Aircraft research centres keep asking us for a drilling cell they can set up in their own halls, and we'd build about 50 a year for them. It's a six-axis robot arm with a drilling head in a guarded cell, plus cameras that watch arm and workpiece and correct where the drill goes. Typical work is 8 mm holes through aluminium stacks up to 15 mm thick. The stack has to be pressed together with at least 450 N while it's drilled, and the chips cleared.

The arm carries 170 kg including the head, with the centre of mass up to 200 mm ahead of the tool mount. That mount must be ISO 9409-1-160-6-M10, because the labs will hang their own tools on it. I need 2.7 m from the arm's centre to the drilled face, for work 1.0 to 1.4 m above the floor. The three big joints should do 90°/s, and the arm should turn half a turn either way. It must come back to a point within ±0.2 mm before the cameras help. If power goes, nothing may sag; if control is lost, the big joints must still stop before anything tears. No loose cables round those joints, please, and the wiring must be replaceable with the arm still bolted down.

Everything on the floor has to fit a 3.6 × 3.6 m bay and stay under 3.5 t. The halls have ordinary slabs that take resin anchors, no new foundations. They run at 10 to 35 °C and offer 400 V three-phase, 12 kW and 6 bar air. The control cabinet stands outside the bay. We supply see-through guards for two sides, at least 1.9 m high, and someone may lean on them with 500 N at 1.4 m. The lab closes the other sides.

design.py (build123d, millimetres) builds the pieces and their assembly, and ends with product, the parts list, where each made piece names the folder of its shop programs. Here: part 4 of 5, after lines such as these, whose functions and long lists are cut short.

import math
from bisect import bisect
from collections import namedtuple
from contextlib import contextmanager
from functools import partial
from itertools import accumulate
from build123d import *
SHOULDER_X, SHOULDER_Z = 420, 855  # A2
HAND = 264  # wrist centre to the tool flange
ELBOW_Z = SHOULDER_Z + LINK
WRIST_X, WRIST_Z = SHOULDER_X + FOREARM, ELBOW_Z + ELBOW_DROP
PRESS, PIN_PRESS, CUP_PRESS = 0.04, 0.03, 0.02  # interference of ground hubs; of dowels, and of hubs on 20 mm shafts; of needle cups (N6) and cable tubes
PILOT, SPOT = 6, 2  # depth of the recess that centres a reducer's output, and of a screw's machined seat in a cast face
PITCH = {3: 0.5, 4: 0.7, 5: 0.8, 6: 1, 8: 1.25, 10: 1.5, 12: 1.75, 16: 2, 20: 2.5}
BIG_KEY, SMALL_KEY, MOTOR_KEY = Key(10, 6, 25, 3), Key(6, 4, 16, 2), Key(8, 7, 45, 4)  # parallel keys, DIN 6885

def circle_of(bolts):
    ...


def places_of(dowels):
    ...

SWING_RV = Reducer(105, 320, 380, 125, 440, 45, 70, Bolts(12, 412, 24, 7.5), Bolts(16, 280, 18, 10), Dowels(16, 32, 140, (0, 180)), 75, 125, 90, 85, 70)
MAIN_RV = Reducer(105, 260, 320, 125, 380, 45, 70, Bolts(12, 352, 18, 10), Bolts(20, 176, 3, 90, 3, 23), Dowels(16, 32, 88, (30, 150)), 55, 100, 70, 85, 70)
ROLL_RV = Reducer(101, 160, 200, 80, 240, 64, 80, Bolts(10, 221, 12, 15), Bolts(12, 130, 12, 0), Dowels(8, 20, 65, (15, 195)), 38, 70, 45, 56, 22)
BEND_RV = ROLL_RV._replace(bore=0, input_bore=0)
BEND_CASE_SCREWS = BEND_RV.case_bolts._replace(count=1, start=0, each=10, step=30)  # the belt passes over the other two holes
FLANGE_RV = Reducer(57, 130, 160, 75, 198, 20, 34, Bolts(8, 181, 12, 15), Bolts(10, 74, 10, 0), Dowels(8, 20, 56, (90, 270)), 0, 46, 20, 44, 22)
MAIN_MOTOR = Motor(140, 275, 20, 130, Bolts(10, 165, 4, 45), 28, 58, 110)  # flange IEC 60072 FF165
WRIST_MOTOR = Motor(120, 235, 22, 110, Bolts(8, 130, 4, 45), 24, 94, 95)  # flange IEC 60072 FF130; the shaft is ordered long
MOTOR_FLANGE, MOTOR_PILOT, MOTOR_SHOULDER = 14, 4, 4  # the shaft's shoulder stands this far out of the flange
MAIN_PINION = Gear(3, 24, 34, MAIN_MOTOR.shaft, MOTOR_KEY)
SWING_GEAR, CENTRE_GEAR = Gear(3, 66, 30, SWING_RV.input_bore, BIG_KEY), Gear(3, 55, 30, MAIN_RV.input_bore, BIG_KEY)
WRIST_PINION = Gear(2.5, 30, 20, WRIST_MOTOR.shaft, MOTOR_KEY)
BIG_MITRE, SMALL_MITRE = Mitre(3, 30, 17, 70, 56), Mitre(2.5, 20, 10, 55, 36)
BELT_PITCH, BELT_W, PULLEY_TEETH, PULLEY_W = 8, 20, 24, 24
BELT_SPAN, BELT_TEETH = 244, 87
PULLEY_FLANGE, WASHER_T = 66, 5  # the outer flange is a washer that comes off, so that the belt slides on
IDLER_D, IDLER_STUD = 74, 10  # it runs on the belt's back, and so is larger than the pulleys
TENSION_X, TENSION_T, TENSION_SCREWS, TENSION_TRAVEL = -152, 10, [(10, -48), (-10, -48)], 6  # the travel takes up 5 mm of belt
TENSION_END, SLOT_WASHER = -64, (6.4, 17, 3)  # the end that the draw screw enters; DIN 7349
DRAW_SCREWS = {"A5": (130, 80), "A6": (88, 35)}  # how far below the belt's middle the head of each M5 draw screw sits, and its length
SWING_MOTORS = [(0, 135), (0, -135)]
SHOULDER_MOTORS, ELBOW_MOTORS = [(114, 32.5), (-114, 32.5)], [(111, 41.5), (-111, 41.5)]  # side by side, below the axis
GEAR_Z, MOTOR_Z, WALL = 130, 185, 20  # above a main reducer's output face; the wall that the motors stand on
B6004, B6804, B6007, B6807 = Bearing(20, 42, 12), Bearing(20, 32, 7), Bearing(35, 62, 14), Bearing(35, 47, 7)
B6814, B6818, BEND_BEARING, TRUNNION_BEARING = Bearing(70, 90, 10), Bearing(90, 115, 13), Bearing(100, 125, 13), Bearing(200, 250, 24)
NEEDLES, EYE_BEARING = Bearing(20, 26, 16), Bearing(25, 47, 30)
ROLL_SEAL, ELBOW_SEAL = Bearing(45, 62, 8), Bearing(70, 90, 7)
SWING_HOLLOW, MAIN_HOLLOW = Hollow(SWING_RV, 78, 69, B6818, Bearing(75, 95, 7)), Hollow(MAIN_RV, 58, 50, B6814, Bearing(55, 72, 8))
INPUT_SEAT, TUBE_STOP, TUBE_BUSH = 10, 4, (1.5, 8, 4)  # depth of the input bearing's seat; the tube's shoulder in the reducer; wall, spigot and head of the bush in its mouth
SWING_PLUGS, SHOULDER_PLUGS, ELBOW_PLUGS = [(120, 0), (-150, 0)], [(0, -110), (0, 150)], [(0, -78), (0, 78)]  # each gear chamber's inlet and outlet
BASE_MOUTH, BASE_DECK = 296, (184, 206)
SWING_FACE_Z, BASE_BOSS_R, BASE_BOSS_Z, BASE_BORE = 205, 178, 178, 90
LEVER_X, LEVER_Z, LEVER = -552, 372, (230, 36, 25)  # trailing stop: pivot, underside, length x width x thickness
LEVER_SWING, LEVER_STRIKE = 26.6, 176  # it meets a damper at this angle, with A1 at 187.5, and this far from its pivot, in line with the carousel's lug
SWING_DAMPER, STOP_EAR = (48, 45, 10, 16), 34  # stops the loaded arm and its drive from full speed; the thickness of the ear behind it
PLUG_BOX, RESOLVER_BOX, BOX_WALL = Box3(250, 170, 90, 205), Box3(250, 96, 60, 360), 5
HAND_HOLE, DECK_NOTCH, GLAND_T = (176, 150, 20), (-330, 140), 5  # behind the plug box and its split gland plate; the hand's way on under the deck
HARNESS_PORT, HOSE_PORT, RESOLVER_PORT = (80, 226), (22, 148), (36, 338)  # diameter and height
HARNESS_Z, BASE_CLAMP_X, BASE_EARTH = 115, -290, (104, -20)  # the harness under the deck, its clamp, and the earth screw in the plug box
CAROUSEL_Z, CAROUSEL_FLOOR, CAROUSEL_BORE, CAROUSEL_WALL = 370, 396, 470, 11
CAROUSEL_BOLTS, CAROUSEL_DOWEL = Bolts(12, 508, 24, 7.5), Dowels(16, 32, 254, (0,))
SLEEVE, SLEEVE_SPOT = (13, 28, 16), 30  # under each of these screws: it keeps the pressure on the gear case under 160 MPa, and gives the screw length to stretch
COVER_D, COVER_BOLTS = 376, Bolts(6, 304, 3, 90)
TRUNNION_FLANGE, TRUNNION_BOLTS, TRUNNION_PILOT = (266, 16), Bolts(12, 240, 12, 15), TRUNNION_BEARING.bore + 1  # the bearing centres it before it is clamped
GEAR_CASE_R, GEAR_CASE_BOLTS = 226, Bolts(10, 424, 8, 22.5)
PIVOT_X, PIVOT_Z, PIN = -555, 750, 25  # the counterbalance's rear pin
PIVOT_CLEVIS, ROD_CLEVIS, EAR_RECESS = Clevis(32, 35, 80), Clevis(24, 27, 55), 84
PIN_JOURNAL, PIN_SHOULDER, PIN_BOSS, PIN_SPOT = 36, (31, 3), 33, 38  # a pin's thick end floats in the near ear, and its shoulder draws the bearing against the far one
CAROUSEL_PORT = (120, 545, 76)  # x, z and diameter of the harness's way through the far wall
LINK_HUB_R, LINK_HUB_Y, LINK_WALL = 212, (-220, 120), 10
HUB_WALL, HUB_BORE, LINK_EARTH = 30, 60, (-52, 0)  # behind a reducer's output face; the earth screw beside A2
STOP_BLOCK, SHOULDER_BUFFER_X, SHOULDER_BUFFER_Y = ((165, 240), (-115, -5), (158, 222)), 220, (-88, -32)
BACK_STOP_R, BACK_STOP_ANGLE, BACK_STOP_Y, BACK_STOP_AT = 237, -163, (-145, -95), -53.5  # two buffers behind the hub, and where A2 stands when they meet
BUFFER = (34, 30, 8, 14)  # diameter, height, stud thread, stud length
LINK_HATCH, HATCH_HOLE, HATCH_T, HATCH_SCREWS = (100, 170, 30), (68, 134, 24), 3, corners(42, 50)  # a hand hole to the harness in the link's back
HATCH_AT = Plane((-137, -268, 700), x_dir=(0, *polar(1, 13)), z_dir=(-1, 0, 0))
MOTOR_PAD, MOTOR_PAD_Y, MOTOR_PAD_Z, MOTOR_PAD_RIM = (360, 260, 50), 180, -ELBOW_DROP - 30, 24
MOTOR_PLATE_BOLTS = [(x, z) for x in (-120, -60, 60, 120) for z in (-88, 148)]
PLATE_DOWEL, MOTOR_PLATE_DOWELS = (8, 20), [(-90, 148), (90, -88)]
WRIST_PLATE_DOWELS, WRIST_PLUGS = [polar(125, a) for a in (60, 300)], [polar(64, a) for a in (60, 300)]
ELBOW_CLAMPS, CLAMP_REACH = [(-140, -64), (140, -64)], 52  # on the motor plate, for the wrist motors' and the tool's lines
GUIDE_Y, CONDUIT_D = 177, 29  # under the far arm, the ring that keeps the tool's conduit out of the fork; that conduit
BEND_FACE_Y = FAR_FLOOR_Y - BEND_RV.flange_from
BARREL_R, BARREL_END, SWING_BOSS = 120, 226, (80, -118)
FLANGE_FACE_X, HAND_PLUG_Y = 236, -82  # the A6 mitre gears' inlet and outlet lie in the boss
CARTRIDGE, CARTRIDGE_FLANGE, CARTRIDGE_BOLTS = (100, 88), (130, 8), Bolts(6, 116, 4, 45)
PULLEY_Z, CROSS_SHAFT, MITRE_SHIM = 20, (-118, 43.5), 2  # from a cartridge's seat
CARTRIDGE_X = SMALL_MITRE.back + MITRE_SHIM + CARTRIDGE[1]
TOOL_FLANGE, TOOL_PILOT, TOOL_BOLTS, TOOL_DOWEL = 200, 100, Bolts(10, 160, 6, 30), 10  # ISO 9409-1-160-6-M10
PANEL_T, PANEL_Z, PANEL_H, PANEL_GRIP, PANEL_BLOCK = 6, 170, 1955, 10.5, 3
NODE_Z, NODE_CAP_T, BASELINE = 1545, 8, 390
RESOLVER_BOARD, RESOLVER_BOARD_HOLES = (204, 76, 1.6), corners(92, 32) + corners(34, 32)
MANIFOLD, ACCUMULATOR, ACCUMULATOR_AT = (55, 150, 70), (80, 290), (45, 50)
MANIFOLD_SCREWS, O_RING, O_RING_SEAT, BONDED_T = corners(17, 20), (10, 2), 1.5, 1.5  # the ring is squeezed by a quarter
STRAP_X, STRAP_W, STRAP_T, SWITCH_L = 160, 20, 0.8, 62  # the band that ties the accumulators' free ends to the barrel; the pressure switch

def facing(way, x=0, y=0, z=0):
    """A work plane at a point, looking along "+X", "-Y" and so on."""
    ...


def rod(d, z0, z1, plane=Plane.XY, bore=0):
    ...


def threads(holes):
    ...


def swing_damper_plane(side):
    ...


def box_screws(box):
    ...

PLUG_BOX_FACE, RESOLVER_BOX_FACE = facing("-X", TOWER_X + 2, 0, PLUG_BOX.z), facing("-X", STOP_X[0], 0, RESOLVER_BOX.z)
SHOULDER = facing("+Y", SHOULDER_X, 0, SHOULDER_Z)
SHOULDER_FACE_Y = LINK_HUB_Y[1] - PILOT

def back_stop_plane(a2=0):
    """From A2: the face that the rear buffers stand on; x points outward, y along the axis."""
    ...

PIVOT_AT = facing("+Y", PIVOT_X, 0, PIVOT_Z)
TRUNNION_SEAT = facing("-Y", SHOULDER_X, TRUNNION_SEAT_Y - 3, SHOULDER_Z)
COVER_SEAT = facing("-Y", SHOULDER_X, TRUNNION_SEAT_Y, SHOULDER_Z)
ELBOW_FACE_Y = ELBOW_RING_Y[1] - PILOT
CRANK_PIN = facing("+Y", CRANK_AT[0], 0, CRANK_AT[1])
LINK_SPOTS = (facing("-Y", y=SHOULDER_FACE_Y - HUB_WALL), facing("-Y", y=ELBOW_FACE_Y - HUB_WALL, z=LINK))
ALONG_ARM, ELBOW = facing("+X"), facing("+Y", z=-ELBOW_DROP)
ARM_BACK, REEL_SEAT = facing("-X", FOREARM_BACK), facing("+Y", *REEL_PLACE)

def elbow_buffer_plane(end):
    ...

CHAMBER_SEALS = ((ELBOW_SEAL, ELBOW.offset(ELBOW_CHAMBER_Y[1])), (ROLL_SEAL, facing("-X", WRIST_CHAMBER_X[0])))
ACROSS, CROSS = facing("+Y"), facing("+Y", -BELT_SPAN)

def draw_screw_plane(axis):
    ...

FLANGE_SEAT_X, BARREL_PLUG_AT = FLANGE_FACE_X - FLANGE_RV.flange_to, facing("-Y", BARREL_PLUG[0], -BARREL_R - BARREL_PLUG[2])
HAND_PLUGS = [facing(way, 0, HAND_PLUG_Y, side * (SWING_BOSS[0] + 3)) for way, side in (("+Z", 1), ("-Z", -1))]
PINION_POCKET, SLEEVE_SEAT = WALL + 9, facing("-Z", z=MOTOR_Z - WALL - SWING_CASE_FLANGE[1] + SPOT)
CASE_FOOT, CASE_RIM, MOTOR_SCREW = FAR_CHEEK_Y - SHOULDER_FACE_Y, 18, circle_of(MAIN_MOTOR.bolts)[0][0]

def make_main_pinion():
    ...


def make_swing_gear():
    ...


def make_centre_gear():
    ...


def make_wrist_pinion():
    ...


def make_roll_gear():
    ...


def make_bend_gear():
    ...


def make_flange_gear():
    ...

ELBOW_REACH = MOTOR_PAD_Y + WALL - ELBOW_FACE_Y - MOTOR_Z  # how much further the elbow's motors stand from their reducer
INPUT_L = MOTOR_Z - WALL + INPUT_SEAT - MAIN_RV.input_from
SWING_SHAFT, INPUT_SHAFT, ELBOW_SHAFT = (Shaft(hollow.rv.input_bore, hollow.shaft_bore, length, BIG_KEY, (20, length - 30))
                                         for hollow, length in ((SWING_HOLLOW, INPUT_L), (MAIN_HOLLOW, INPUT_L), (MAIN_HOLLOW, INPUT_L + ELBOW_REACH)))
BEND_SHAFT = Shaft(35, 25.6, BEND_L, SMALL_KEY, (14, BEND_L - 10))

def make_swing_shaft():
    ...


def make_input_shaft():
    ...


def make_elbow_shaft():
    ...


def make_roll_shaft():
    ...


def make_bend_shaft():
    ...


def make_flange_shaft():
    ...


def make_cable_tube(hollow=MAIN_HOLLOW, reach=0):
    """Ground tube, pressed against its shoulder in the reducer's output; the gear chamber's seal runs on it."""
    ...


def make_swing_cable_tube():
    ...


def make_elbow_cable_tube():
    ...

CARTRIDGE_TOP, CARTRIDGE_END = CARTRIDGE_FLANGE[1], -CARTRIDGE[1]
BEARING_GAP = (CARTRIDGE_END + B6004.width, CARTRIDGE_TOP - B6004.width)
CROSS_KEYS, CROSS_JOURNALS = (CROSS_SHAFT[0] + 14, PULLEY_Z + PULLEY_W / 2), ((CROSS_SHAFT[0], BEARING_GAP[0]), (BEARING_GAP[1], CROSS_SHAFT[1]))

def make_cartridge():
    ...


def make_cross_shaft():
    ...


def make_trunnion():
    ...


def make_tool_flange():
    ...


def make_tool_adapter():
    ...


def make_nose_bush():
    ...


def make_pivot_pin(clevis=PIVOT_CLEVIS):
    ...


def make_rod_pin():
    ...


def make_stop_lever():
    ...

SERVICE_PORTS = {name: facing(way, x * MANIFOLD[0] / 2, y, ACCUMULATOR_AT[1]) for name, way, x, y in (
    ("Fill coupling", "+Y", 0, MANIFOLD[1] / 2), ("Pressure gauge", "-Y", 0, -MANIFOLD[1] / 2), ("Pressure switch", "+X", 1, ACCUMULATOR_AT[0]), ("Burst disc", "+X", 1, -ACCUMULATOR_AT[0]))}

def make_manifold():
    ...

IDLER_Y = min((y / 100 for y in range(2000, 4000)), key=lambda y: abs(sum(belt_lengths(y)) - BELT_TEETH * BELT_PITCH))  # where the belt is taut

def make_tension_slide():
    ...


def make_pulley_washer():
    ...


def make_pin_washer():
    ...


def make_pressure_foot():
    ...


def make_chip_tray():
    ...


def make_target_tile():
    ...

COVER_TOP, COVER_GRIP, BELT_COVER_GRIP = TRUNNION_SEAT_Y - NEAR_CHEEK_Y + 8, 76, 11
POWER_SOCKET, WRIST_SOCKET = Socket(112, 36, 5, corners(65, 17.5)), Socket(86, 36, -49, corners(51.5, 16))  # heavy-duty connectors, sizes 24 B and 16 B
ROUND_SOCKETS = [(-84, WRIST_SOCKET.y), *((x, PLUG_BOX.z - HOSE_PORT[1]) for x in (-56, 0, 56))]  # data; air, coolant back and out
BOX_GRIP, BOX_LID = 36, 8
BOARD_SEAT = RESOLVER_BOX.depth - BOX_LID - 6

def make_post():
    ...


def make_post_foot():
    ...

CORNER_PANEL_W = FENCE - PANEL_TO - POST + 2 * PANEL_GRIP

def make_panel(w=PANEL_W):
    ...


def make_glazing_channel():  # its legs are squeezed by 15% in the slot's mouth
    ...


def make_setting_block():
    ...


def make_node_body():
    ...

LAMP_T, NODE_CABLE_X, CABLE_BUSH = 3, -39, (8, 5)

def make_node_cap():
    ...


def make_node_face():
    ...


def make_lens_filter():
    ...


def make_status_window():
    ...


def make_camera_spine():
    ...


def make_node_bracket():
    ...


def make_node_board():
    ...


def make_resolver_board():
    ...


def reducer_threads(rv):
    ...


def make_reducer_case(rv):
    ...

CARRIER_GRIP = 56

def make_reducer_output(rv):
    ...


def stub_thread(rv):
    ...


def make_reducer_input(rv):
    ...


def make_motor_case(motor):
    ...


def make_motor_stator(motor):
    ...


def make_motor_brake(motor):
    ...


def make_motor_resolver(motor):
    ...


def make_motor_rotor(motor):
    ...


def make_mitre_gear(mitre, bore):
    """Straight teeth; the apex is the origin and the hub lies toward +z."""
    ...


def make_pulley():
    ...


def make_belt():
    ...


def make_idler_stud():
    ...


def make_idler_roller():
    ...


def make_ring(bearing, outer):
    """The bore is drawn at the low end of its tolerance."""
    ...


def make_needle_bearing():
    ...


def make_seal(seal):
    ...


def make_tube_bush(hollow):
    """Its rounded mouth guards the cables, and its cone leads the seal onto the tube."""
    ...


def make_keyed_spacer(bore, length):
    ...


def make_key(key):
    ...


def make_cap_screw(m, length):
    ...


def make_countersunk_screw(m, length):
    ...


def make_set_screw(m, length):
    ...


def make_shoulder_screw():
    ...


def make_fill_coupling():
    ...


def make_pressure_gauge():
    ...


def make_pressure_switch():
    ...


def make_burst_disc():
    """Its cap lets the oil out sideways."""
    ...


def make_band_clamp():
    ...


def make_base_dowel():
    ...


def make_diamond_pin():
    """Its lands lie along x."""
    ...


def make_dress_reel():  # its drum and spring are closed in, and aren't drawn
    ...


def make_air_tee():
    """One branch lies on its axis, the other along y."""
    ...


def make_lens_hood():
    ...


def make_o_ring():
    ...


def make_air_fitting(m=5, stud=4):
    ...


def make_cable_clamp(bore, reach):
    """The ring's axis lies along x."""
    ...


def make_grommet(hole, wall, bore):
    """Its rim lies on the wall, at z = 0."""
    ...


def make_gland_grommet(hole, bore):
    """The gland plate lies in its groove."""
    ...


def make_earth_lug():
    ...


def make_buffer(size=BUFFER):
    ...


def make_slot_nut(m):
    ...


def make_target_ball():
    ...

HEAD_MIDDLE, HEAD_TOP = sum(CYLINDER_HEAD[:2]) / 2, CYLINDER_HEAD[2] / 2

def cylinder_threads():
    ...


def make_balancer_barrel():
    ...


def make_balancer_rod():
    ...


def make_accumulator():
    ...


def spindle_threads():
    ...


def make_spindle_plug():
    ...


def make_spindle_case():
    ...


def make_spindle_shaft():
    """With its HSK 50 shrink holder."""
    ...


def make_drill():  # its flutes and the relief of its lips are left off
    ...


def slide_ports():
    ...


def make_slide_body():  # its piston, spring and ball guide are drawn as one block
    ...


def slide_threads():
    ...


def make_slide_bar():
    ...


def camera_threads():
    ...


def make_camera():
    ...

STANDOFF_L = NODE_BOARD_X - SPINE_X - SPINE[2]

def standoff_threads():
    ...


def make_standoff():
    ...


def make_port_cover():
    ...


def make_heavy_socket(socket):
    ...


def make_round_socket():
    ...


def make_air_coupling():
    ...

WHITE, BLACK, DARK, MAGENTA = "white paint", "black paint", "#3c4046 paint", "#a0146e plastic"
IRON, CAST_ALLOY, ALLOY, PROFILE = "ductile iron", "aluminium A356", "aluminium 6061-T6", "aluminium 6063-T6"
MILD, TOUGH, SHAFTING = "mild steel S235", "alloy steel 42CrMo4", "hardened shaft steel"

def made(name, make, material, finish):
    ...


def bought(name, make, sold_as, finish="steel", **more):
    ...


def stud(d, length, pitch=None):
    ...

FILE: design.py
made("Main pinion", make_main_pinion, TOUGH, "steel")
made("Swing gear", make_swing_gear, TOUGH, "steel")
made("Centre gear", make_centre_gear, TOUGH, "steel")
made("Wrist pinion", make_wrist_pinion, TOUGH, "steel")
made("Roll gear", make_roll_gear, TOUGH, "steel")
made("Bend gear", make_bend_gear, TOUGH, "steel")
made("Flange gear", make_flange_gear, TOUGH, "steel")
made("Swing shaft", make_swing_shaft, SHAFTING, "steel")
made("Input shaft", make_input_shaft, SHAFTING, "steel")
made("Elbow shaft", make_elbow_shaft, SHAFTING, "steel")
made("Roll shaft", make_roll_shaft, SHAFTING, "steel")
made("Bend shaft", make_bend_shaft, SHAFTING, "steel")
made("Flange shaft", make_flange_shaft, SHAFTING, "steel")
made("Swing cable tube", make_swing_cable_tube, SHAFTING, "steel")
made("Cable tube", make_cable_tube, SHAFTING, "steel")
made("Elbow cable tube", make_elbow_cable_tube, SHAFTING, "steel")
made("Cartridge", make_cartridge, "aluminium 7075-T6", "aluminium")
made("Cross shaft", make_cross_shaft, TOUGH, "steel")
made("Trunnion", make_trunnion, "steel C45", "steel")
made("Tool flange", make_tool_flange, TOUGH, "blackened steel")
made("Tool adapter", make_tool_adapter, ALLOY, "black anodised")
made("Nose bush", make_nose_bush, "stainless steel 303", "stainless steel")
made("Pivot pin", make_pivot_pin, TOUGH, "steel")
made("Rod pin", make_rod_pin, TOUGH, "steel")
made("Pin washer", make_pin_washer, "structural steel S355", "blackened steel")
made("Pulley washer", make_pulley_washer, "structural steel S355", "blackened steel")
made("Tension slide", make_tension_slide, "structural steel S355", "blackened steel")
made("Stop lever", make_stop_lever, "alloy steel 42CrMo4", "blackened steel")
made("Manifold", make_manifold, "steel C45", "blackened steel")
made("Pressure foot", make_pressure_foot, ALLOY, "aluminium")
made("Chip tray", make_chip_tray, "aluminium 5052-H32", "aluminium")
made("Target tile", make_target_tile, ALLOY, "black anodised")
made("Post", make_post, PROFILE, "aluminium")
made("Post foot", make_post_foot, ALLOY, "aluminium")
made("Node body", make_node_body, PROFILE, "aluminium")
made("Node cap", make_node_cap, ALLOY, DARK)
made("Node face", make_node_face, "acrylic", "#3c4046 plastic")
made("Lens filter", make_lens_filter, "acrylic", MAGENTA)
made("Status window", make_status_window, "acrylic", MAGENTA)
made("Camera spine", make_camera_spine, "stainless steel 430", "stainless steel")
made("Node bracket", make_node_bracket, PROFILE, DARK)
made("Node board", make_node_board, "FR4", "green")
made("Resolver board", make_resolver_board, "FR4", "green")

for size, rv, rating, masses in (("Swing", SWING_RV, "hollow cycloidal reducer 105:1, 6000 N m, tilting moment 20000 N m", (36000, 44000, 2600)),
                                 ("Main", MAIN_RV, "hollow cycloidal reducer 105:1, 6000 N m, tilting moment 11000 N m", (24000, 30000, 2200)), ("Roll", ROLL_RV, "hollow cycloidal reducer 101:1, 1200 N m", (6200, 7400, 700)),
                                 ("Bend", BEND_RV, "cycloidal reducer 101:1, 1200 N m", (6200, 7900, 1500)), ("Flange", FLANGE_RV, "cycloidal reducer 57:1, 600 N m", (4100, 5500, 550))):
    bought(f"{size} reducer case", partial(make_reducer_case, rv), rating, grams=masses[0])
    bought(f"{size} reducer output", partial(make_reducer_output, rv), rating, grams=masses[1], threads=threads(reducer_threads(rv)))
    bought(f"{size} reducer input", partial(make_reducer_input, rv), rating, grams=masses[2], threads=threads(stub_thread(rv)))
for size, motor, rating, masses in (("Main", MAIN_MOTOR, "AC servo motor 400 V 5.5 kW 18 N m, up to 4500 rpm, with 24 V brake of 30 N m and resolver", (3600, 7600, 1900, 300, 5200)),
                                    ("Wrist", WRIST_MOTOR, "AC servo motor 400 V 2.7 kW 8 N m, up to 4500 rpm, with 24 V brake and resolver", (2200, 3900, 1200, 300, 3000))):
    for part, make, grams in zip(("motor case", "stator", "brake", "resolver", "rotor"), (make_motor_case, make_motor_stator, make_motor_brake, make_motor_resolver, make_motor_rotor), masses):
        bought(f"{size} {part}", partial(make, motor), rating, BLACK if make is make_motor_case else "steel", grams=grams)
BEARINGS = {B6004: "6004", B6804: "6804", B6007: "6007", B6807: "6807", B6814: "6814", B6818: "6818", EYE_BEARING: "SL045005", BEND_BEARING: "6820", TRUNNION_BEARING: "6840"}  # all sealed on both sides
for bearing, number in BEARINGS.items():
    for ring in ("outer", "inner"):
        kind = "roller" if bearing is EYE_BEARING else "ball"
        bought(f"Bearing {number} {ring} ring", partial(make_ring, bearing, ring == "outer"), f"BEARING {number}" if bearing.bore == 20 else "{} bearing {} {}x{}x{}".format(kind, number, *bearing))
bought("Needle bearing", make_needle_bearing, "sealed needle bearing HK2016 2RS 20x26x16", grams=16)
SEALS = {MAIN_HOLLOW.seal: "Shaft seal", SWING_HOLLOW.seal: "Swing seal", ELBOW_SEAL: "Elbow seal", ROLL_SEAL: "Roll seal"}
for seal, name in SEALS.items():
    bought(name, partial(make_seal, seal), "shaft seal {}x{}x{}".format(*seal), "black rubber", material="rubber FKM", grams=seal.outer // 3)
for name, hollow in (("Tube bush", MAIN_HOLLOW), ("Swing tube bush", SWING_HOLLOW)):
    bought(name, partial(make_tube_bush, hollow), f"cable guard bush for a tube of {hollow.tube_bore} bore", "black plastic", material="PA6")
bought("Big key", partial(make_key, BIG_KEY), "parallel key, low form, 10x6x25")
bought("Small key", partial(make_key, SMALL_KEY), "parallel key, low form, 6x4x16")
bought("Tube mitre gear", partial(make_mitre_gear, BIG_MITRE, BEND_SHAFT.d - PRESS), "mitre gear m3, 30 teeth, hardened, bore 35")
bought("Big mitre gear", partial(make_mitre_gear, BIG_MITRE, B6004.bore - PIN_PRESS), "mitre gear m3, 30 teeth, hardened, bore 20")
bought("Small mitre gear", partial(make_mitre_gear, SMALL_MITRE, B6004.bore - PIN_PRESS), "mitre gear m2.5, 20 teeth, hardened, bore 20")
bought("Pulley", make_pulley, "timing pulley 24-8M-20 with one flange, bore 20")
bought("Idler stud", make_idler_stud, "belt idler 74x24 with sealed bearings on an M10 stud", grams=90, threads=stud(IDLER_STUD, TENSION_T))
bought("Idler roller", make_idler_roller, "belt idler 74x24 with sealed bearings on an M10 stud", grams=330)
bought("Belt", make_belt, "timing belt 696-8M-20", "black rubber", material="rubber CR", grams=80)
bought("Buffer", make_buffer, "polyurethane buffer 34x30 with M8 stud", "black rubber", grams=55, threads=stud(*BUFFER[2:]))
bought("Swing damper", partial(make_buffer, SWING_DAMPER), "crash damper for one stroke, steel crush tube 48x45, 150 kN over 32 mm, with M10 stud", BLACK, grams=330, threads=stud(*SWING_DAMPER[2:]))
bought("Elbow damper", make_buffer, "crash damper for one stroke, steel crush tube 34x30, 70 kN over 14 mm, with M8 stud", BLACK, grams=95, threads=stud(*BUFFER[2:]))
bought("Hardened sleeve", partial(rod, SLEEVE[1], 0, SLEEVE[2], bore=SLEEVE[0]), "hardened spacer sleeve {}x{}x{}".format(*SLEEVE), "blackened steel")
bought("Thick washer", partial(rod, SLOT_WASHER[1], 0, SLOT_WASHER[2], bore=SLOT_WASHER[0]), "hardened washer DIN 7349 6.4x17x3", "blackened steel")
bought("Shoulder screw", make_shoulder_screw, "shoulder screw ISO 7379 20x25 M16", threads=stud(16, 18))
bought("Fill coupling", make_fill_coupling, "hydraulic test coupling M12x1.5 with check valve and cap, 400 bar", "blackened steel", grams=60, threads=stud(12, 14, 1.5))
bought("Pressure gauge", make_pressure_gauge, "glycerine-filled pressure gauge 63, 0 to 400 bar, back entry M12x1.5", BLACK, grams=210, threads=stud(12, 14, 1.5))
bought("Pressure switch", make_pressure_switch, "hydraulic pressure switch M12x1.5, 24 V, opens under 65 bar, bears 400 bar, with M12 plug", "blackened steel", grams=110, threads=stud(12, 14, 1.5))
bought("Burst disc", make_burst_disc, "burst disc plug M12x1.5, opens at 300 bar", "blackened steel", grams=40, threads=stud(12, 14, 1.5))
bought("Band clamp", make_band_clamp, "worm-drive band clamp, stainless, 20 wide, for 160 to 180 across", BLACK, material="stainless steel 304", grams=95, flexible=True)
bought("Bonded seal M12", partial(rod, 18, 0, BONDED_T, bore=12.7), "bonded seal M12, 12.7 x 18 x 1.5, nitrile, 400 bar")
bought("Bonded seal M16", partial(rod, 24, 0, BONDED_T, bore=16.7), "bonded seal M16, 16.7 x 24 x 1.5, nitrile, 400 bar")
bought("O-ring", make_o_ring, "ORING 10x2", "black rubber", material="rubber NBR")
bought("Grease plug", partial(make_set_screw, 10, 8), "taper screw plug DIN 906 M10x1", threads=stud(10, 8, 1))
bought("Balancer barrel", make_balancer_barrel, "hydraulic cylinder 56/36 x 340, 300 bar", BLACK, grams=14000, threads=threads(cylinder_threads()))
bought("Balancer rod", make_balancer_rod, "hydraulic cylinder 56/36 x 340, 300 bar", "chrome", grams=6600)
bought("Accumulator", make_accumulator, "nitrogen accumulator 0.75 l, 330 bar, M16x1.5", BLACK, grams=4200, threads=stud(16, 18, 1.5))
bought("Spindle case", make_spindle_case, "water-cooled motor spindle HSK 50, 400 V 6 kW, 12000 rpm", "steel", grams=16000, threads=threads(spindle_threads()))
bought("Spindle shaft", make_spindle_shaft, "water-cooled motor spindle HSK 50, 400 V 6 kW, 12000 rpm", grams=7500)
bought("Spindle plug", make_spindle_plug, "keyed power plug M23, 630 V 28 A, with cable gland", "nickel", grams=130, threads=stud(23, 8, 1))
bought("Coolant fitting", partial(make_air_fitting, 8, 7), "push-in fitting M8x1 for water, 6 mm tube, straight, 10 bar", "nickel", material="brass", grams=13, threads=stud(8, 7, 1))
bought("Slide body", make_slide_body, "ball-guided air cylinder 25 x 70, 6 bar, with a spring that pushes it out with 50 N, guide rated 120 N m", BLACK, grams=1000, threads=threads(slide_ports()))
bought("Slide bar", make_slide_bar, "ball-guided air cylinder 25 x 70, 6 bar, with a spring that pushes it out with 50 N, guide rated 120 N m", "chrome", grams=1600, threads=threads(slide_threads()))
bought("Air fitting", make_air_fitting, "push-in pneumatic fitting M5, 6 mm tube, straight, 10 bar", "nickel", material="brass", grams=11, threads=stud(5, 4))
bought("Air tee", make_air_tee, "push-in pneumatic run tee M5, 6 mm tube, swivelling, 10 bar", "nickel", material="brass", grams=16, threads=stud(5, 4))
bought("Air plug", partial(make_set_screw, 5, 5), "sealing screw plug M5", threads=stud(5, 5))
bought("Camera", make_camera, "global-shutter camera 5 Mpixel, MIPI CSI-2, 3.3 V 0.5 W, with M12 lens 125 degrees high and 105 wide", "black plastic", grams=55, threads=threads(camera_threads()))
bought("Lens hood", make_lens_hood, "flared black rubber lens hood for a wide M12 lens", "black rubber", material="rubber", grams=2)
bought("Standoff", make_standoff, f"hexagon spacer M3 x {STANDOFF_L}, female both ends", "nickel", material="brass", threads=threads(standoff_threads()))
bought("Port cover", make_port_cover, "rubber blanking grommet for a 13 x 48 cut-out", MAGENTA, material="rubber", grams=6)
bought("Power socket", partial(make_heavy_socket, POWER_SOCKET), "modular heavy-duty socket size 24 B, 18 poles and earth, 690 V 40 A", "dark grey paint", grams=420)
bought("Wrist socket", partial(make_heavy_socket, WRIST_SOCKET), "heavy-duty socket size 16 B, 32 poles and earth, 500 V 16 A", "dark grey paint", grams=300)
bought("Round socket", make_round_socket, "circular signal socket M23, 12 poles, with M20x1.5 thread", grams=60, threads=stud(20, 10, 1.5))
bought("Air coupling", make_air_coupling, "bulkhead air coupling, M20x1.5, for 6 mm hose", grams=55, threads=stud(20, 10, 1.5))
bought("Coolant coupling", make_air_coupling, "bulkhead water coupling, drip-free, M20x1.5, for 6 mm hose", "brass", grams=65, threads=stud(20, 10, 1.5))
bought("Cable bush", partial(rod, CABLE_BUSH[0] + 0.4, 0, NODE_CAP_T - 0.2, bore=CABLE_BUSH[1]), "rubber grommet for a 5 mm cable in an 8 mm hole", "black rubber", material="rubber", grams=1)
bought("Blind bush", partial(rod, CABLE_BUSH[0] + 0.4, 0, NODE_CAP_T - 0.2), "rubber plug for an 8 mm hole", "black rubber", material="rubber", grams=1)
for name, hole, bore in (("Base grommet", HARNESS_PORT[0], 64), ("Hose grommet", HOSE_PORT[0], 14)):
    bought(name, partial(make_gland_grommet, hole, bore), f"split rubber grommet, bore {bore}, for a hole of {hole}", "black rubber", material="rubber")
for name, hole, wall, bore in (("Deck grommet", BASE_BORE, 24, 72), ("Carousel grommet", CAROUSEL_PORT[2], 46, 62), ("Link grommet", HUB_BORE, 26, 47)):
    bought(name, partial(make_grommet, hole, wall, bore), f"split rubber grommet, bore {bore}, for a hole of {hole}", "black rubber", material="rubber")
for name, bore, reach in (("Harness clamp", 62, BASE_DECK[0] - HARNESS_Z), ("Wrist cable clamp", 31, CLAMP_REACH), ("Tool cable clamp", 23, CLAMP_REACH), ("Conduit clamp", CONDUIT_D, CLAMP_REACH)):
    bought(name, partial(make_cable_clamp, bore, reach), f"rubber-lined cable clamp {bore} on an M8 stand-off", "blackened steel", threads=stud(8, 14))
bought("Cable guide", partial(make_cable_clamp, CONDUIT_D + 5, CLAMP_REACH), f"sliding guide ring {CONDUIT_D + 5} on an M8 stand-off", WHITE, threads=stud(8, 14))
bought("Dress reel", make_dress_reel, "spring reel without slip ring, 40 N, pays out 2.2 m of conduit 29 with a cable 4 x 1.5 + 2 x 0.5 mm2 (600 V) and three hoses, with plug and drip-free couplings", BLACK, grams=9000)
bought("Earth lug", make_earth_lug, "angled ring lug M6 for 4 mm2", "copper", material="copper")
bought("Panel", make_panel, f"toughened safety glass, {PANEL_T} thick, cut to size, edges ground", "clear", material="glass", grams=59900)
bought("Corner panel", partial(make_panel, CORNER_PANEL_W), f"toughened safety glass, {PANEL_T} thick, cut to {CORNER_PANEL_W:g} x {PANEL_H}, edges ground", "clear", material="glass", grams=28200)
bought("Glazing channel", make_glazing_channel, "rubber glazing channel for 6 mm glass in slot 8", "grey rubber", material="rubber")
bought("Setting block", make_setting_block, "glazing setting block for slot 8", "black plastic", material="PA6")
bought("Drill", make_drill, "HSS-E stub drill 8 x 79, DIN 1897", grams=28)
bought("Target ball", make_target_ball, "retroreflective target ball 10 on a 3 mm pin", "#d8d8d8 plastic", grams=1)
bought("Slot nut", partial(make_slot_nut, 6), "slot nut, slot 8, M6", threads=[{"male": False, "d": 6, "pitch": PITCH[6], "from": (0, 0, 1.2), "to": (0, 0, -6.4)}])
bought("Set screw", partial(make_set_screw, 6, 10), "ISO4026 M6x10")
bought("Base dowel", make_base_dowel, "ISO2338 20x50")
bought("Diamond pin", make_diamond_pin, "hardened diamond locating pin 20x50, shank ground to m6")
bought("Tool dowel", partial(rod, TOOL_DOWEL, 0, 50), "hardened dowel pin 10x50, ground to h6")

# ================================================================ placing, joining and the order of assembly
PLACES, BODIES, JOINS, JOINTS, COUPLES, DRIVES, BENCHES = {}, {"base": []}, [], [], [], [], [[]]
X, Y, Z = Vector(1, 0, 0), Vector(0, 1, 0), Vector(0, 0, 1)


def within(frame, plane):
    return Plane(frame.location * plane.location)


def at(frame, x=0, y=0, z=0, turn=0):
    return Plane(frame.location * Pos(x, y, z) * Rot(0, 0, turn))


def place(name, body, plane):
    PLACES.setdefault(name, []).append(plane.location)
    copy = f"{name}-{len(PLACES[name])}"
    BODIES.setdefault(body, []).append(copy)
    return copy


def step(put, way, travel):
    BENCHES[-1].append({"put": put, "from": tuple(way), "travel": travel} if BENCHES[-1] else {"put": put})


def fit(name, body, plane, way=None, travel=60, **joins):
    """Places a copy, which comes in along its own z unless a way is given, and joins it: press=copy, glue=copy."""
    copy = place(name, body, plane)
    step([copy], way or plane.z_dir, travel)
    JOINS.extend([copy, other, how] for how, other in joins.items())
    return copy


@contextmanager
def group(name, way, travel):
    """What is fitted inside is built aside, and then comes in as one."""
    BENCHES.append([])
    yield
    steps = BENCHES.pop()
    first = not BENCHES[-1]
    BENCHES[-1] += [{"group": name, "steps": steps}, {"put": ["@" + name]} if first else {"put": ["@" + name], "from": tuple(way), "travel": travel}]


def screws(m, length, body, plane, points, kind="Cap", travel=0, detour=None):
    """Class 12.9, heads on the plane, with medium thread locker; in aluminium they are tightened as 8.8. Painted ones are sprayed with the arm; a detour gives the moves, in the plane's axes, that lead on from above a hole."""
    name = f"{kind} screw M{m}x{length}"
    standard, make = ("ISO10642", make_countersunk_screw) if kind == "Countersunk" else ("ISO4762", make_cap_screw)
    bought(name, partial(make, m, length), f"{standard} M{m}x{length}", WHITE if kind == "Painted" else "blackened steel")
    placed = [place(name, body, at(plane, x, y)) for x, y in points]
    if detour:
        for copy, point in zip(placed, points):
            BENCHES[-1].append({"put": [copy], "path": [tuple(plane.from_local_coords(move) - plane.origin) for move in [(0, 0, travel or length + 2), *detour(*point)]]})
    else:
        step(placed, plane.z_dir, travel or length + 2)


def outward(x, y):
    return [(x, y, 0)]


def fit_spacer(bore, outer, length, body, plane, way=None, travel=60):
    """A ground ring between a hub and a bearing's inner ring: it takes the thrust, and keeps both in their seats."""
    name = f"Spacer {bore}x{outer}x{length}"
    bought(name, partial(rod, outer, 0, length, bore=bore + 0.1), f"ground spacer ring {bore}x{outer}x{length}")
    fit(name, body, plane, way, travel)


def fit_dowels(d, length, body, plane, points, host):
    """Pressed half-way in."""
    bought(f"Dowel {d}x{length}", partial(rod, d, -length / 2, length / 2), f"hardened dowel pin ISO 8734 {d}x{length}")
    for x, y in points:
        fit(f"Dowel {d}x{length}", body, at(plane, x, y), travel=length, press=host)


def fit_plugs(body, plane, points):
    for x, y in points:
        fit("Grease plug", body, at(plane, x, y), travel=12)


def fit_earth(body, plane):
    fit("Earth lug", body, plane, travel=15)
    screws(6, 12, body, at(plane, z=1), [(0, 0)])


def hinge(name, on, moves, plane, **more):
    JOINTS.append({"name": name, "type": "hinge", "on": on, "moves": moves, "at": tuple(plane.origin), "axis": tuple(plane.z_dir), **more})


def couple(follows, drive, between, **more):
    COUPLES.append({"follows": follows, "drive": drive, "between": between, **more})


def fit_bearing(bearing, plane, outer_body, inner_body, way, housing=None, shaft=None, travel=40):
    """Returns the outer and the inner ring."""
    rings = [place(f"Bearing {BEARINGS[bearing]} {ring} ring", body, plane) for ring, body in (("outer", outer_body), ("inner", inner_body))]
    step(rings, way, travel)
    JOINS.extend([ring, other, "press"] for ring, other in zip(rings, (housing, shaft)) if other)
    return rings


def fit_keys(shaft, body, plane, d, key, heights):
    for z in heights:
        fit("Big key" if key is BIG_KEY else "Small key", body, at(plane, d / 2 - key.sunk, 0, z), plane.x_dir, 10, press=shaft)


def fit_shaft(name, shaft, body, plane):
    """Ground h6 shafting; its hubs are pressed and keyed, and spacers shut it in between its bearings."""
    copy = fit(name, body, plane)
    fit_keys(copy, body, plane, shaft.d, shaft.key, shaft.keys_at)
    return copy


def fit_reducer(size, rv, plane, case_body, output_body, input_body, way, travel, turn=0):
    """With its dowels. Returns case, output and input."""
    with group(f"{input_body} reducer", way, travel):
        parts = [place(f"{size} reducer case", case_body, plane), place(f"{size} reducer output", output_body, plane), place(f"{size} reducer input", input_body, at(plane, turn=turn))]
        step(parts, Z, 0)
        fit_dowels(*rv.dowels[:2], output_body, within(plane, facing("-Z")), places_of(rv.dowels), parts[1])
    return parts


def fit_motor(name, size, body, seat_plane, gear_plane, gear, gear_copy, gear_joint):
    """A motor with its pinion shrunk on at 150 C against a sleeve, turned so that the teeth mesh. Returns stator and rotor."""
    motor, pinion = (MAIN_MOTOR, MAIN_PINION) if size == "Main" else (WRIST_MOTOR, WRIST_PINION)
    x, y, z = gear_plane.to_local_coords(seat_plane.origin)
    line = math.degrees(math.atan2(y, x))
    rotor_plane = at(gear_plane, x, y, z, line * (1 + gear.teeth / pinion.teeth) + 180 + 180 / pinion.teeth)
    with group(f"{name} motor", seat_plane.z_dir, motor.shaft_length + 10):
        parts = [place(f"{size} {part}", body, seat_plane) for part in ("motor case", "stator", "brake", "resolver")] + [place(f"{size} rotor", f"{name} rotor", rotor_plane)]
        step(parts, Z, 0)
        stop = (gear.width + pinion.width) / 2 - z
        length = round(-MOTOR_SHOULDER - stop)
        bought(f"Keyed spacer {motor.shaft}x{length}", partial(make_keyed_spacer, motor.shaft, length), f"ground spacer sleeve with keyway {motor.shaft}x{motor.shaft + 10}x{length}")
        fit(f"Keyed spacer {motor.shaft}x{length}", f"{name} rotor", at(rotor_plane, z=stop), -seat_plane.z_dir, motor.shaft_length)
        pinion_copy = fit(f"{size} pinion", f"{name} rotor", at(rotor_plane, z=stop - pinion.width), -seat_plane.z_dir, 90, press=parts[-1])
    screws(motor.bolts.m, 30, body, at(seat_plane, z=MOTOR_FLANGE), circle_of(motor.bolts))
    hinge(f"{name} rotor", body, f"{name} rotor", seat_plane)
    couple(f"{name} rotor", gear_joint, [pinion_copy, gear_copy], ratio=-gear.teeth / pinion.teeth)
    MOTOR_SEATS[name] = (body, seat_plane, motor)
    return [parts[1], parts[-1]]


MOTOR_SEATS = {}

def fit_main_input(axis, plane, body, output_body, reducer, ratio):
    """Cable tube, input shaft and gear of a main reducer. Returns the shaft and the gear."""
    hollow, gear, shaft, tube_name, shaft_name, gear_name = {"A1": (SWING_HOLLOW, SWING_GEAR, SWING_SHAFT, "Swing cable tube", "Swing shaft", "Swing gear"),
                                                             "A2": (MAIN_HOLLOW, CENTRE_GEAR, INPUT_SHAFT, "Cable tube", "Input shaft", "Centre gear"),
                                                             "A3": (MAIN_HOLLOW, CENTRE_GEAR, ELBOW_SHAFT, "Elbow cable tube", "Elbow shaft", "Centre gear")}[axis]
    turning, way, reach, keyed = f"{axis} input", plane.z_dir, shaft.length - INPUT_L, at(plane, z=hollow.rv.input_from)
    tube = fit(tube_name, output_body, plane, way, MOTOR_Z + reach, press=reducer[1])
    fit("Swing tube bush" if axis == "A1" else "Tube bush", output_body, at(plane, z=MOTOR_Z + reach), travel=12, press=tube)
    with group(turning, way, shaft.length + 20):
        copy = fit_shaft(shaft_name, shaft._replace(keys_at=shaft.keys_at[:1]), turning, keyed)
    if reach:
        fit_floor_seal(*CHAMBER_SEALS[0], 100)
    else:
        fit_spacer(shaft.d, shaft.d + 12, GEAR_Z - hollow.rv.length, turning, at(plane, z=hollow.rv.length), travel=70)
    fit_keys(copy, turning, keyed, shaft.d, shaft.key, shaft.keys_at[1:])
    wheel = fit(gear_name, turning, at(plane, z=GEAR_Z + reach), press=copy)
    fit_spacer(shaft.d, shaft.d + 5, MOTOR_Z - WALL + INPUT_SEAT - hollow.bearing.width - GEAR_Z - gear.width, turning, at(plane, z=GEAR_Z + reach + gear.width))
    JOINS.append([copy, reducer[2], "press"])
    hinge(turning, body, turning, plane)
    couple(turning, axis, [reducer[2], reducer[ratio > 0]], ratio=ratio, unit=True)
    return copy, wheel


def fit_seal(seal, body, plane, housing, travel):
    """From outside a gear chamber: its back is flush with the plane, and its lip looks toward the gears."""
    fit(SEALS[seal], body, at(plane, z=-seal.width), travel=travel, press=housing)


def fit_floor_seal(seal, floor, travel):
    """From inside a gear chamber of the forearm: its back lies on the shoulder, and its lip looks toward the gears."""
    plane = within(ARM_AT, floor)
    fit(SEALS[seal], "forearm", -plane, plane.z_dir, travel, press="Forearm-1")


def fit_main_wall(axis, name, place_plane, plane, body, shaft, plugs, hollow=MAIN_HOLLOW):
    """The gear case or plate that two motors stand on, with the input's bearing, the cable tube's seal and the chamber's two plugs."""
    # The joint faces round each gear chamber get a film of flange sealant, which isn't drawn
    with group(f"{axis} gear case", plane.z_dir, 130):
        wall = fit(name, body, place_plane)
        fit_bearing(hollow.bearing, at(plane, z=MOTOR_Z - WALL + INPUT_SEAT - hollow.bearing.width), body, f"{axis} input", -plane.z_dir, wall, shaft, 130)
        fit_seal(hollow.seal, body, at(plane, z=MOTOR_Z), wall, 20)
        fit_plugs(body, at(plane, z=MOTOR_Z), plugs)


def fit_main_motors(axis, plane, body, places, turns, gear, wheel, **rating):
    pairs = [fit_motor(f"{axis}{letter}", "Main", body, at(plane, x, y, MOTOR_Z, turn), at(plane, z=GEAR_Z), gear, wheel, f"{axis} input") for letter, (x, y), turn in zip("ab", places, turns)]
    DRIVES.append({"joint": axis, "by": pairs[0], "brake": True, **rating})


def fit_cartridge(joint, plane, body, mitre, turn, pulley=True):
    """A cross shaft in two bearings, with its mitre gear and its pulley. Returns cartridge, shaft, gear and pulley."""
    way, keyed = plane.z_dir, at(plane, turn=turn)
    apex = CARTRIDGE_END - MITRE_SHIM - mitre.back
    with group(joint, way, 170):
        housing = fit("Cartridge", body, plane)
        shaft = place("Cross shaft", joint, keyed)
        step([shaft], way, 140)
        fit_bearing(B6004, at(plane, z=CARTRIDGE_END), body, joint, -way, housing, shaft, 50)
        fit_bearing(B6004, at(plane, z=BEARING_GAP[1]), body, joint, way, housing, shaft, 60)
        fit_spacer(B6004.bore, 26, MITRE_SHIM, joint, at(plane, z=CARTRIDGE_END - MITRE_SHIM), -way)  # chosen to set the backlash
        fit_spacer(B6004.bore, 26, (PULLEY_Z if pulley else FLANGE_FACE_X - FLANGE_RV.length - CARTRIDGE_X) - CARTRIDGE_TOP, joint, at(plane, z=CARTRIDGE_TOP))
        fit_keys(shaft, joint, keyed, B6004.bore, SMALL_KEY, CROSS_KEYS)
        gear = fit("Big mitre gear" if mitre is BIG_MITRE else "Small mitre gear", joint, at(keyed, z=apex), -way, 40, press=shaft)
    screws(6, 20, body, at(plane, z=CARTRIDGE_TOP), circle_of(CARTRIDGE_BOLTS))
    return housing, shaft, gear, fit("Pulley", joint, at(keyed, z=PULLEY_Z)) if pulley else None


def fit_belt(axis, plane, follows, drive, wheels):
    """The belt slides on from the side, and two washers close the pulleys. A screw from below draws the idler against the belt's back, and stays as the stop of its clamped slide."""
    def upright(x, z, thickness):
        return Plane(plane.from_local_coords((x, 0, z + thickness * (plane.y_dir.Z < 0))), x_dir=X, z_dir=-Y)

    up, top = round(plane.y_dir.Z), at(plane, TENSION_X, 0, TENSION_T)
    roller, clamps = at(top, 0, up * IDLER_Y), [(x, up * y) for x, y in TENSION_SCREWS]
    fit("Tension slide", "wrist", upright(TENSION_X, 0, TENSION_T), plane.z_dir)
    for x, y in clamps:
        fit("Thick washer", "wrist", at(top, x, y), travel=10)
    screws(6, 25, "wrist", at(top, z=SLOT_WASHER[2]), clamps)
    screws(5, DRAW_SCREWS[axis][1], "wrist", within(WRIST_AT, draw_screw_plane(axis)), [(0, 0)])
    belt = fit("Belt", "wrist", upright(0, PULLEY_Z + 2 + (PULLEY_W - 2 - BELT_W) / 2, BELT_W), plane.z_dir, 30)
    step([place("Idler stud", "wrist", roller), place("Idler roller", f"{axis} idler", roller)], plane.z_dir, 50)
    for body, x in ((follows, -BELT_SPAN), (drive, 0)):
        fit("Pulley washer", body, at(plane, x, 0, PULLEY_Z + PULLEY_W), travel=10)
        screws(5, 16, body, at(plane, x, 0, PULLEY_Z + PULLEY_W + WASHER_T), [(0, 0)], "Countersunk")
    hinge(f"{axis} idler", "wrist", f"{axis} idler", roller)
    couple(follows, drive, wheels, belt=belt)


def fit_pin(name, body, plane, clevis):
    """It slides in from the near side. Its screw clamps the bearing's inner ring and the spacer to the far ear alone, so that the cast gap doesn't count."""
    washer = at(plane, z=clevis.outside - SPOT)
    fit(name, body, within(plane, facing("-Z")), travel=2 * clevis.outside + 5)
    fit("Pin washer", body, washer, travel=10)
    screws(8, 20, body, at(washer, z=WASHER_T), [(0, 0)])


def fit_buffers(body, planes, name="Buffer"):
    for plane in planes:
        fit(name, body, plane, travel=BUFFER[3] + 2)


def fit_balls(body, carrier, planes):
    for plane in planes:
        fit("Target ball", body, plane, travel=8, glue=carrier)


LINK_AT, ARM_AT, WRIST_AT = Plane.XY.move(Pos(SHOULDER_X, 0, SHOULDER_Z)), Plane.XY.move(Pos(SHOULDER_X, 0, WRIST_Z)), Plane.XY.move(Pos(WRIST_X, 0, WRIST_Z))
SWING_AT, SHOULDER_AT, ELBOW_AT = facing("+Z", z=SWING_FACE_Z), SHOULDER.offset(SHOULDER_FACE_Y), facing("+Y", SHOULDER_X, ELBOW_FACE_Y, ELBOW_Z)
TOOL_AT, ROD_EYE_AT, REEL_AT = facing("+X", WRIST_X + HAND, 0, WRIST_Z), within(LINK_AT, CRANK_PIN), within(ARM_AT, REEL_SEAT)
PLUG_BOX_AT, BASE_EARTH_AT = at(PLUG_BOX_FACE, z=GLAND_T), at(PLUG_BOX_FACE, *BASE_EARTH, turn=90)
LINK_EARTH_AT = at(facing("-Y", SHOULDER_X + LINK_EARTH[0], SHOULDER_FACE_Y - HUB_WALL, SHOULDER_Z - LINK_EARTH[1]), turn=90)
ROD_WAY = (ROD_EYE_AT.origin - PIVOT_AT.origin).normalized()
BALANCER_AT = Plane(PIVOT_AT.origin, x_dir=ROD_WAY, z_dir=ROD_WAY.cross(Y))
MANIFOLD_AT = at(BALANCER_AT, HEAD_MIDDLE, 0, HEAD_TOP)
PULLEY_TURN = 180 / PULLEY_TEETH  # the span is an odd number of half pitches
SHAFT_TURN = 180 / BIG_MITRE.teeth - PULLEY_TURN  # the three shafts' keys, with all teeth in mesh

# The ranges are the arm's own. In this cell the controller also keeps the tool clear of the fence, which the level arm would reach from A1 = 46 on.
hinge("A1", "base", "carousel", Plane.XY, range=[-185, 185])
hinge("A2", "carousel", "link arm", SHOULDER, range=[-52, 90])
hinge("A3", "link arm", "forearm", facing("+Y", SHOULDER_X, 0, ELBOW_Z), range=[-210, 58])
hinge("A4", "forearm", "wrist", within(WRIST_AT, ALONG_ARM), range=[-350, 350])
hinge("A5", "wrist", "swing housing", within(WRIST_AT, ACROSS), range=[-120, 120])
hinge("A6", "swing housing", "tool", TOOL_AT, range=[-350, 350])


def build_column():
    """Carousel, A1 drive and base, built hanging."""
    carousel = fit("Carousel", "carousel", Plane.XY)
    fit_dowels(*CAROUSEL_DOWEL[:2], "carousel", facing("-Z", z=CAROUSEL_Z), places_of(CAROUSEL_DOWEL), carousel)
    with group("A1 drive", -Z, 330):
        reducer = fit_reducer("Swing", SWING_RV, SWING_AT, "carousel", "base", "A1 input", Z, 0)
        shaft, wheel = fit_main_input("A1", SWING_AT, "carousel", "base", reducer, -SWING_RV.ratio)
        fit_main_wall("A1", "Swing gear case", SWING_AT, SWING_AT, "carousel", shaft, SWING_PLUGS, SWING_HOLLOW)
        screws(12, 50, "carousel", within(SWING_AT, facing("-Z", z=SWING_RV.flange_from)), circle_of(SWING_RV.case_bolts))
        fit_main_motors("A1", SWING_AT, "carousel", SWING_MOTORS, (270, 270), SWING_GEAR, wheel, rated=6000, peak=12000, speed=90)
    sleeves = within(SWING_AT, SLEEVE_SEAT)
    step([place("Hardened sleeve", "carousel", at(sleeves, x, y)) for x, y in circle_of(CAROUSEL_BOLTS)], -Z, 10)
    screws(12, 55, "carousel", at(sleeves, z=SLEEVE[2]), circle_of(CAROUSEL_BOLTS))
    fit("Base", "base", Plane.XY, -Z, 260)
    screws(16, 50, "base", facing("-Z", z=BASE_BOSS_Z + SPOT), circle_of(SWING_RV.output_bolts))
    fit("Deck grommet", "base", facing("-Z", z=BASE_BOSS_Z), travel=30, press="Base-1")
    fit("Harness clamp", "base", facing("-Z", BASE_CLAMP_X, 0, BASE_DECK[0]), travel=16)
    fit("Carousel grommet", "carousel", facing("+Y", CAROUSEL_PORT[0], 296, CAROUSEL_PORT[1]), press="Carousel-1")


def fit_base_fittings():
    for plane in map(swing_damper_plane, (1, -1)):  # each comes in from behind, over the stop block, and drops into its pocket
        BENCHES[-1].append({"put": [place("Swing damper", "base", plane)], "path": [tuple(plane.z_dir * (SWING_DAMPER[3] + 2)), (0, 0, 55), (-220, 0, 0)]})
    pivot = facing("+Z", LEVER_X, 0, LEVER_Z)
    fit("Stop lever", "trailing stop", pivot, travel=45)
    fit("Shoulder screw", "base", pivot, travel=80)
    hinge("trailing stop", "base", "trailing stop", pivot, range=[-LEVER_SWING, LEVER_SWING])
    fit_earth("base", BASE_EARTH_AT)
    with group("gland plate", -X, 30):
        fit("Gland plate", "base", PLUG_BOX_FACE)
        for name, (_, z) in (("Base grommet", HARNESS_PORT), ("Hose grommet", HOSE_PORT)):
            fit(name, "base", at(PLUG_BOX_FACE, 0, PLUG_BOX.z - z), -Y)
        fit("Gland plate", "base", Plane(PLUG_BOX_AT.origin, x_dir=-Y, z_dir=X), -Y)
    with group("plug box", -X, 30):
        fit("Plug box", "base", PLUG_BOX_AT)
        top = at(PLUG_BOX_AT, z=PLUG_BOX.depth)
        for name, socket in (("Power socket", POWER_SOCKET), ("Wrist socket", WRIST_SOCKET)):
            fit(name, "base", at(top, 0, socket.y), travel=20)
            screws(4, 12, "base", at(top, 0, socket.y, 4), socket.screws)
        for name, (x, y) in zip(("Round socket", "Air coupling", "Coolant coupling", "Coolant coupling"), ROUND_SOCKETS):
            fit(name, "base", at(top, x, y), travel=15)
    screws(6, 50, "base", at(PLUG_BOX_AT, z=BOX_GRIP), box_screws(PLUG_BOX), travel=110)
    with group("resolver box", -X, 30):
        fit("Resolver box", "base", RESOLVER_BOX_FACE)
        board = within(RESOLVER_BOX_FACE, facing("-Z", z=BOARD_SEAT))
        fit("Resolver board", "base", board)
        screws(3, 8, "base", at(board, z=RESOLVER_BOARD[2]), RESOLVER_BOARD_HOLES)
    screws(6, 45, "base", at(RESOLVER_BOX_FACE, z=BOX_GRIP), box_screws(RESOLVER_BOX), travel=75)


def fit_counterbalance():
    """Filled to 110 bar with the link upright, it settles at 166 bar with the link level, and then carries 5800 N m.
    The switch opens under the lowest pressure of a quick return, and the burst disc over the highest of a quick stroke. If the charge is lost the switch stops the arm, and A2's brakes hold it."""
    with group("counterbalance", -ROD_WAY, 100):
        cylinder = [place("Balancer barrel", "balancer barrel", BALANCER_AT), place("Balancer rod", "balancer rod", BALANCER_AT)]
        step(cylinder, Z, 0)
        for eye, body, pin_body, plane, clevis in zip(cylinder, ("balancer barrel", "balancer rod"), ("carousel", "link arm"), (PIVOT_AT, ROD_EYE_AT), (PIVOT_CLEVIS, ROD_CLEVIS)):
            fit_bearing(EYE_BEARING, plane.offset(-EYE_BEARING.width / 2), body, pin_body, Y, eye, travel=60)
            fit_spacer(PIN, PIN_SHOULDER[0], clevis.seat - EYE_BEARING.width // 2, pin_body, plane.offset(EYE_BEARING.width / 2), travel=25)
        (length, _, h), (y, z), strap = MANIFOLD, ACCUMULATOR_AT, within(BALANCER_AT, facing("+X", STRAP_X))
        fit("O-ring", "balancer barrel", at(MANIFOLD_AT, z=O_RING_SEAT / 2), travel=10)
        fit("Manifold", "balancer barrel", MANIFOLD_AT)
        screws(6, 80, "balancer barrel", at(MANIFOLD_AT, z=h), MANIFOLD_SCREWS)
        fit("Accumulator saddle", "balancer barrel", strap, BALANCER_AT.z_dir, glue=cylinder[0])
        ports = [*((name, 12, port) for name, port in SERVICE_PORTS.items()), *(("Accumulator", 16, facing("-X", -length / 2, side * y, z)) for side in (1, -1))]
        for name, m, port in ports:
            fit(f"Bonded seal M{m}", "balancer barrel", within(MANIFOLD_AT, port), travel=5)
            fit(name, "balancer barrel", at(within(MANIFOLD_AT, port), z=BONDED_T), travel=20)
        band = place("Band clamp", "balancer barrel", strap)
        BENCHES[-1].append({"put": [band], "in_place": "opened"})
        JOINS.append([band, cylinder[0], "clamp"])
    hinge("balancer swing", "carousel", "balancer barrel", PIVOT_AT)
    JOINTS.append({"name": "balancer stroke", "type": "slide", "on": "balancer barrel", "moves": "balancer rod", "at": tuple(ROD_EYE_AT.origin), "axis": tuple(ROD_WAY), "range": [-10, 340]})


def fit_shoulder():
    with group("link arm", Z, 520):
        link = fit("Link arm", "link arm", LINK_AT)
        fit_earth("link arm", LINK_EARTH_AT)
        fit("Link grommet", "link arm", within(LINK_AT, LINK_SPOTS[0]), travel=30, press=link)
        _, inner = fit_bearing(TRUNNION_BEARING, SHOULDER.offset(LINK_HUB_Y[0]), "link arm", "carousel", -Y, link)
        fit_buffers("link arm", [within(LINK_AT, facing("-Z", SHOULDER_BUFFER_X, y, STOP_BLOCK[2][0])) for y in SHOULDER_BUFFER_Y])
        fit_buffers("link arm", [within(LINK_AT, at(back_stop_plane(), 0, y - sum(BACK_STOP_Y) / 2)) for y in BACK_STOP_Y])
        fit("Link hatch", "link arm", within(LINK_AT, HATCH_AT), travel=10)
        screws(5, 12, "link arm", within(LINK_AT, HATCH_AT.offset(HATCH_T)), HATCH_SCREWS, "Painted")
        fit_counterbalance()
        fit_pin("Rod pin", "link arm", ROD_EYE_AT, ROD_CLEVIS)
    fit_pin("Pivot pin", "carousel", PIVOT_AT, PIVOT_CLEVIS)
    reducer = fit_reducer("Main", MAIN_RV, SHOULDER_AT, "carousel", "link arm", "A2 input", Y, 150)
    screws(12, 50, "carousel", at(SHOULDER_AT, z=MAIN_RV.flange_to), circle_of(MAIN_RV.case_bolts))
    screws(20, 60, "link arm", within(SHOULDER_AT, facing("-Z", z=SPOT - HUB_WALL)), circle_of(MAIN_RV.output_bolts), "Cap", 90, lambda x, y: [(-x / 4, -y / 4, 0), (0, 0, 500)])  # in through the trunnion's bore
    fit("Trunnion", "carousel", TRUNNION_SEAT, travel=150, press=inner)
    screws(12, 40, "carousel", at(TRUNNION_SEAT, z=TRUNNION_FLANGE[1]), circle_of(TRUNNION_BOLTS))
    shaft, wheel = fit_main_input("A2", SHOULDER_AT, "carousel", "link arm", reducer, MAIN_RV.ratio)
    fit_main_wall("A2", "Shoulder gear case", SHOULDER_AT, SHOULDER_AT, "carousel", shaft, SHOULDER_PLUGS)
    screws(10, 35, "carousel", at(SHOULDER_AT, z=CASE_FOOT + CASE_RIM), circle_of(GEAR_CASE_BOLTS), "Painted")
    fit_main_motors("A2", SHOULDER_AT, "carousel", SHOULDER_MOTORS, (180, 180), CENTRE_GEAR, wheel, rated=6000, peak=14000, speed=90)
    fit("Shoulder cover", "carousel", COVER_SEAT, travel=100)
    screws(6, 90, "carousel", at(COVER_SEAT, z=COVER_GRIP), circle_of(COVER_BOLTS), "Painted", 115)


def fit_elbow():
    with group("elbow", Y, 120):
        forearm = fit("Forearm", "forearm", ARM_AT)
        for plane, points in ((ELBOW.offset(MOTOR_PAD_Y), MOTOR_PLATE_DOWELS), (ARM_BACK, WRIST_PLATE_DOWELS)):
            fit_dowels(*PLATE_DOWEL, "forearm", within(ARM_AT, plane), points, forearm)
        fit_buffers("forearm", [within(ARM_AT, elbow_buffer_plane(end)) for end in (0, 1)], "Elbow damper")
        reducer = fit_reducer("Main", MAIN_RV, ELBOW_AT, "forearm", "link arm", "A3 input", -Y, 130)
        screws(12, 45, "forearm", within(ELBOW_AT, facing("-Z", z=MAIN_RV.flange_from)), circle_of(MAIN_RV.case_bolts))
    screws(20, 60, "link arm", within(ELBOW_AT, facing("-Z", z=SPOT - HUB_WALL)), circle_of(MAIN_RV.output_bolts), "Painted")
    return reducer


def fit_elbow_drive(reducer):
    shaft, wheel = fit_main_input("A3", ELBOW_AT, "forearm", "link arm", reducer, -MAIN_RV.ratio)
    far = at(ELBOW_AT, z=ELBOW_REACH)
    fit_main_wall("A3", "Elbow motor plate", at(far, z=MOTOR_Z - WALL), far, "forearm", shaft, ELBOW_PLUGS)
    screws(8, 35, "forearm", at(far, z=MOTOR_Z), MOTOR_PLATE_BOLTS, "Painted")
    for name, (x, y) in zip(("Wrist cable clamp", "Tool cable clamp"), ELBOW_CLAMPS):
        fit(name, "forearm", at(far, x, y, MOTOR_Z), travel=16)
    fit_main_motors("A3", far, "forearm", ELBOW_MOTORS, (0, 0), CENTRE_GEAR, wheel, rated=5700, peak=14000, speed=90)


def backward(x, frame=WRIST_AT, turn=SHAFT_TURN):
    return at(within(frame, facing("-X", x)), turn=turn)


def fit_hand(fork_far, fork_near):
    """The swing housing with the A6 drive, and the A5 reducer. Returns the two pulleys on the A5 axis."""
    a6_seat, a6_at, a5_at = within(WRIST_AT, ALONG_ARM.offset(CARTRIDGE_X)), backward(FLANGE_FACE_X, turn=0), within(WRIST_AT, ACROSS.offset(BEND_FACE_Y))
    with group("hand", X, 340):
        housing = fit("Swing housing", "swing housing", WRIST_AT)
        _, inner = fit_bearing(BEND_BEARING, within(WRIST_AT, ACROSS.offset(SWING_BOSS[1])), "swing housing", "wrist", -Y, housing)
        for plane in (*HAND_PLUGS, BARREL_PLUG_AT):
            fit_plugs("swing housing", within(WRIST_AT, plane.offset(-2)), [(0, 0)])
        half_tooth = 180 / SMALL_MITRE.teeth
        _, a6_shaft, a6_mitre, _ = fit_cartridge("A6 input", a6_seat, "swing housing", SMALL_MITRE, half_tooth, pulley=False)
        a6 = fit_reducer("Flange", FLANGE_RV, a6_at, "swing housing", "tool", "A6 input", X, 80, -half_tooth)
        screws(8, 30, "swing housing", within(a6_at, facing("-Z", z=FLANGE_RV.flange_from)), circle_of(FLANGE_RV.case_bolts))
    a5 = fit_reducer("Bend", BEND_RV, a5_at, "wrist", "swing housing", "A5 input", Y, 120)
    screws(10, 30, "wrist", at(a5_at, z=BEND_RV.flange_to), circle_of(BEND_CASE_SCREWS))
    screws(12, 80, "swing housing", at(a5_at, z=CARRIER_GRIP), circle_of(BEND_RV.output_bolts))
    a5_pulley = fit("Pulley", "A5 input", at(fork_far, z=PULLEY_Z))
    trunnion, _, mitre, a6_pulley = fit_cartridge("A6 trunnion", fork_near, "wrist", SMALL_MITRE, 0)
    JOINS.extend([[a6_shaft, a6[2], "press"], [trunnion, inner, "press"]])
    hinge("A5 input", "wrist", "A5 input", a5_at)
    hinge("A6 input", "swing housing", "A6 input", a6_seat)
    hinge("A6 trunnion", "swing housing", "A6 trunnion", fork_near)  # its bearings sit in the fork, on the A5 axis; its turn is counted from the swing housing
    couple("A5 input", "A5", [a5[2], a5[1]], ratio=BEND_RV.ratio, unit=True)
    couple("A6 input", "A6", [a6[2], a6[1]], ratio=FLANGE_RV.ratio, unit=True)
    couple("A6 trunnion", "A6 input", [mitre, a6_mitre], ratio=-1)
    return a5_pulley, a6_pulley
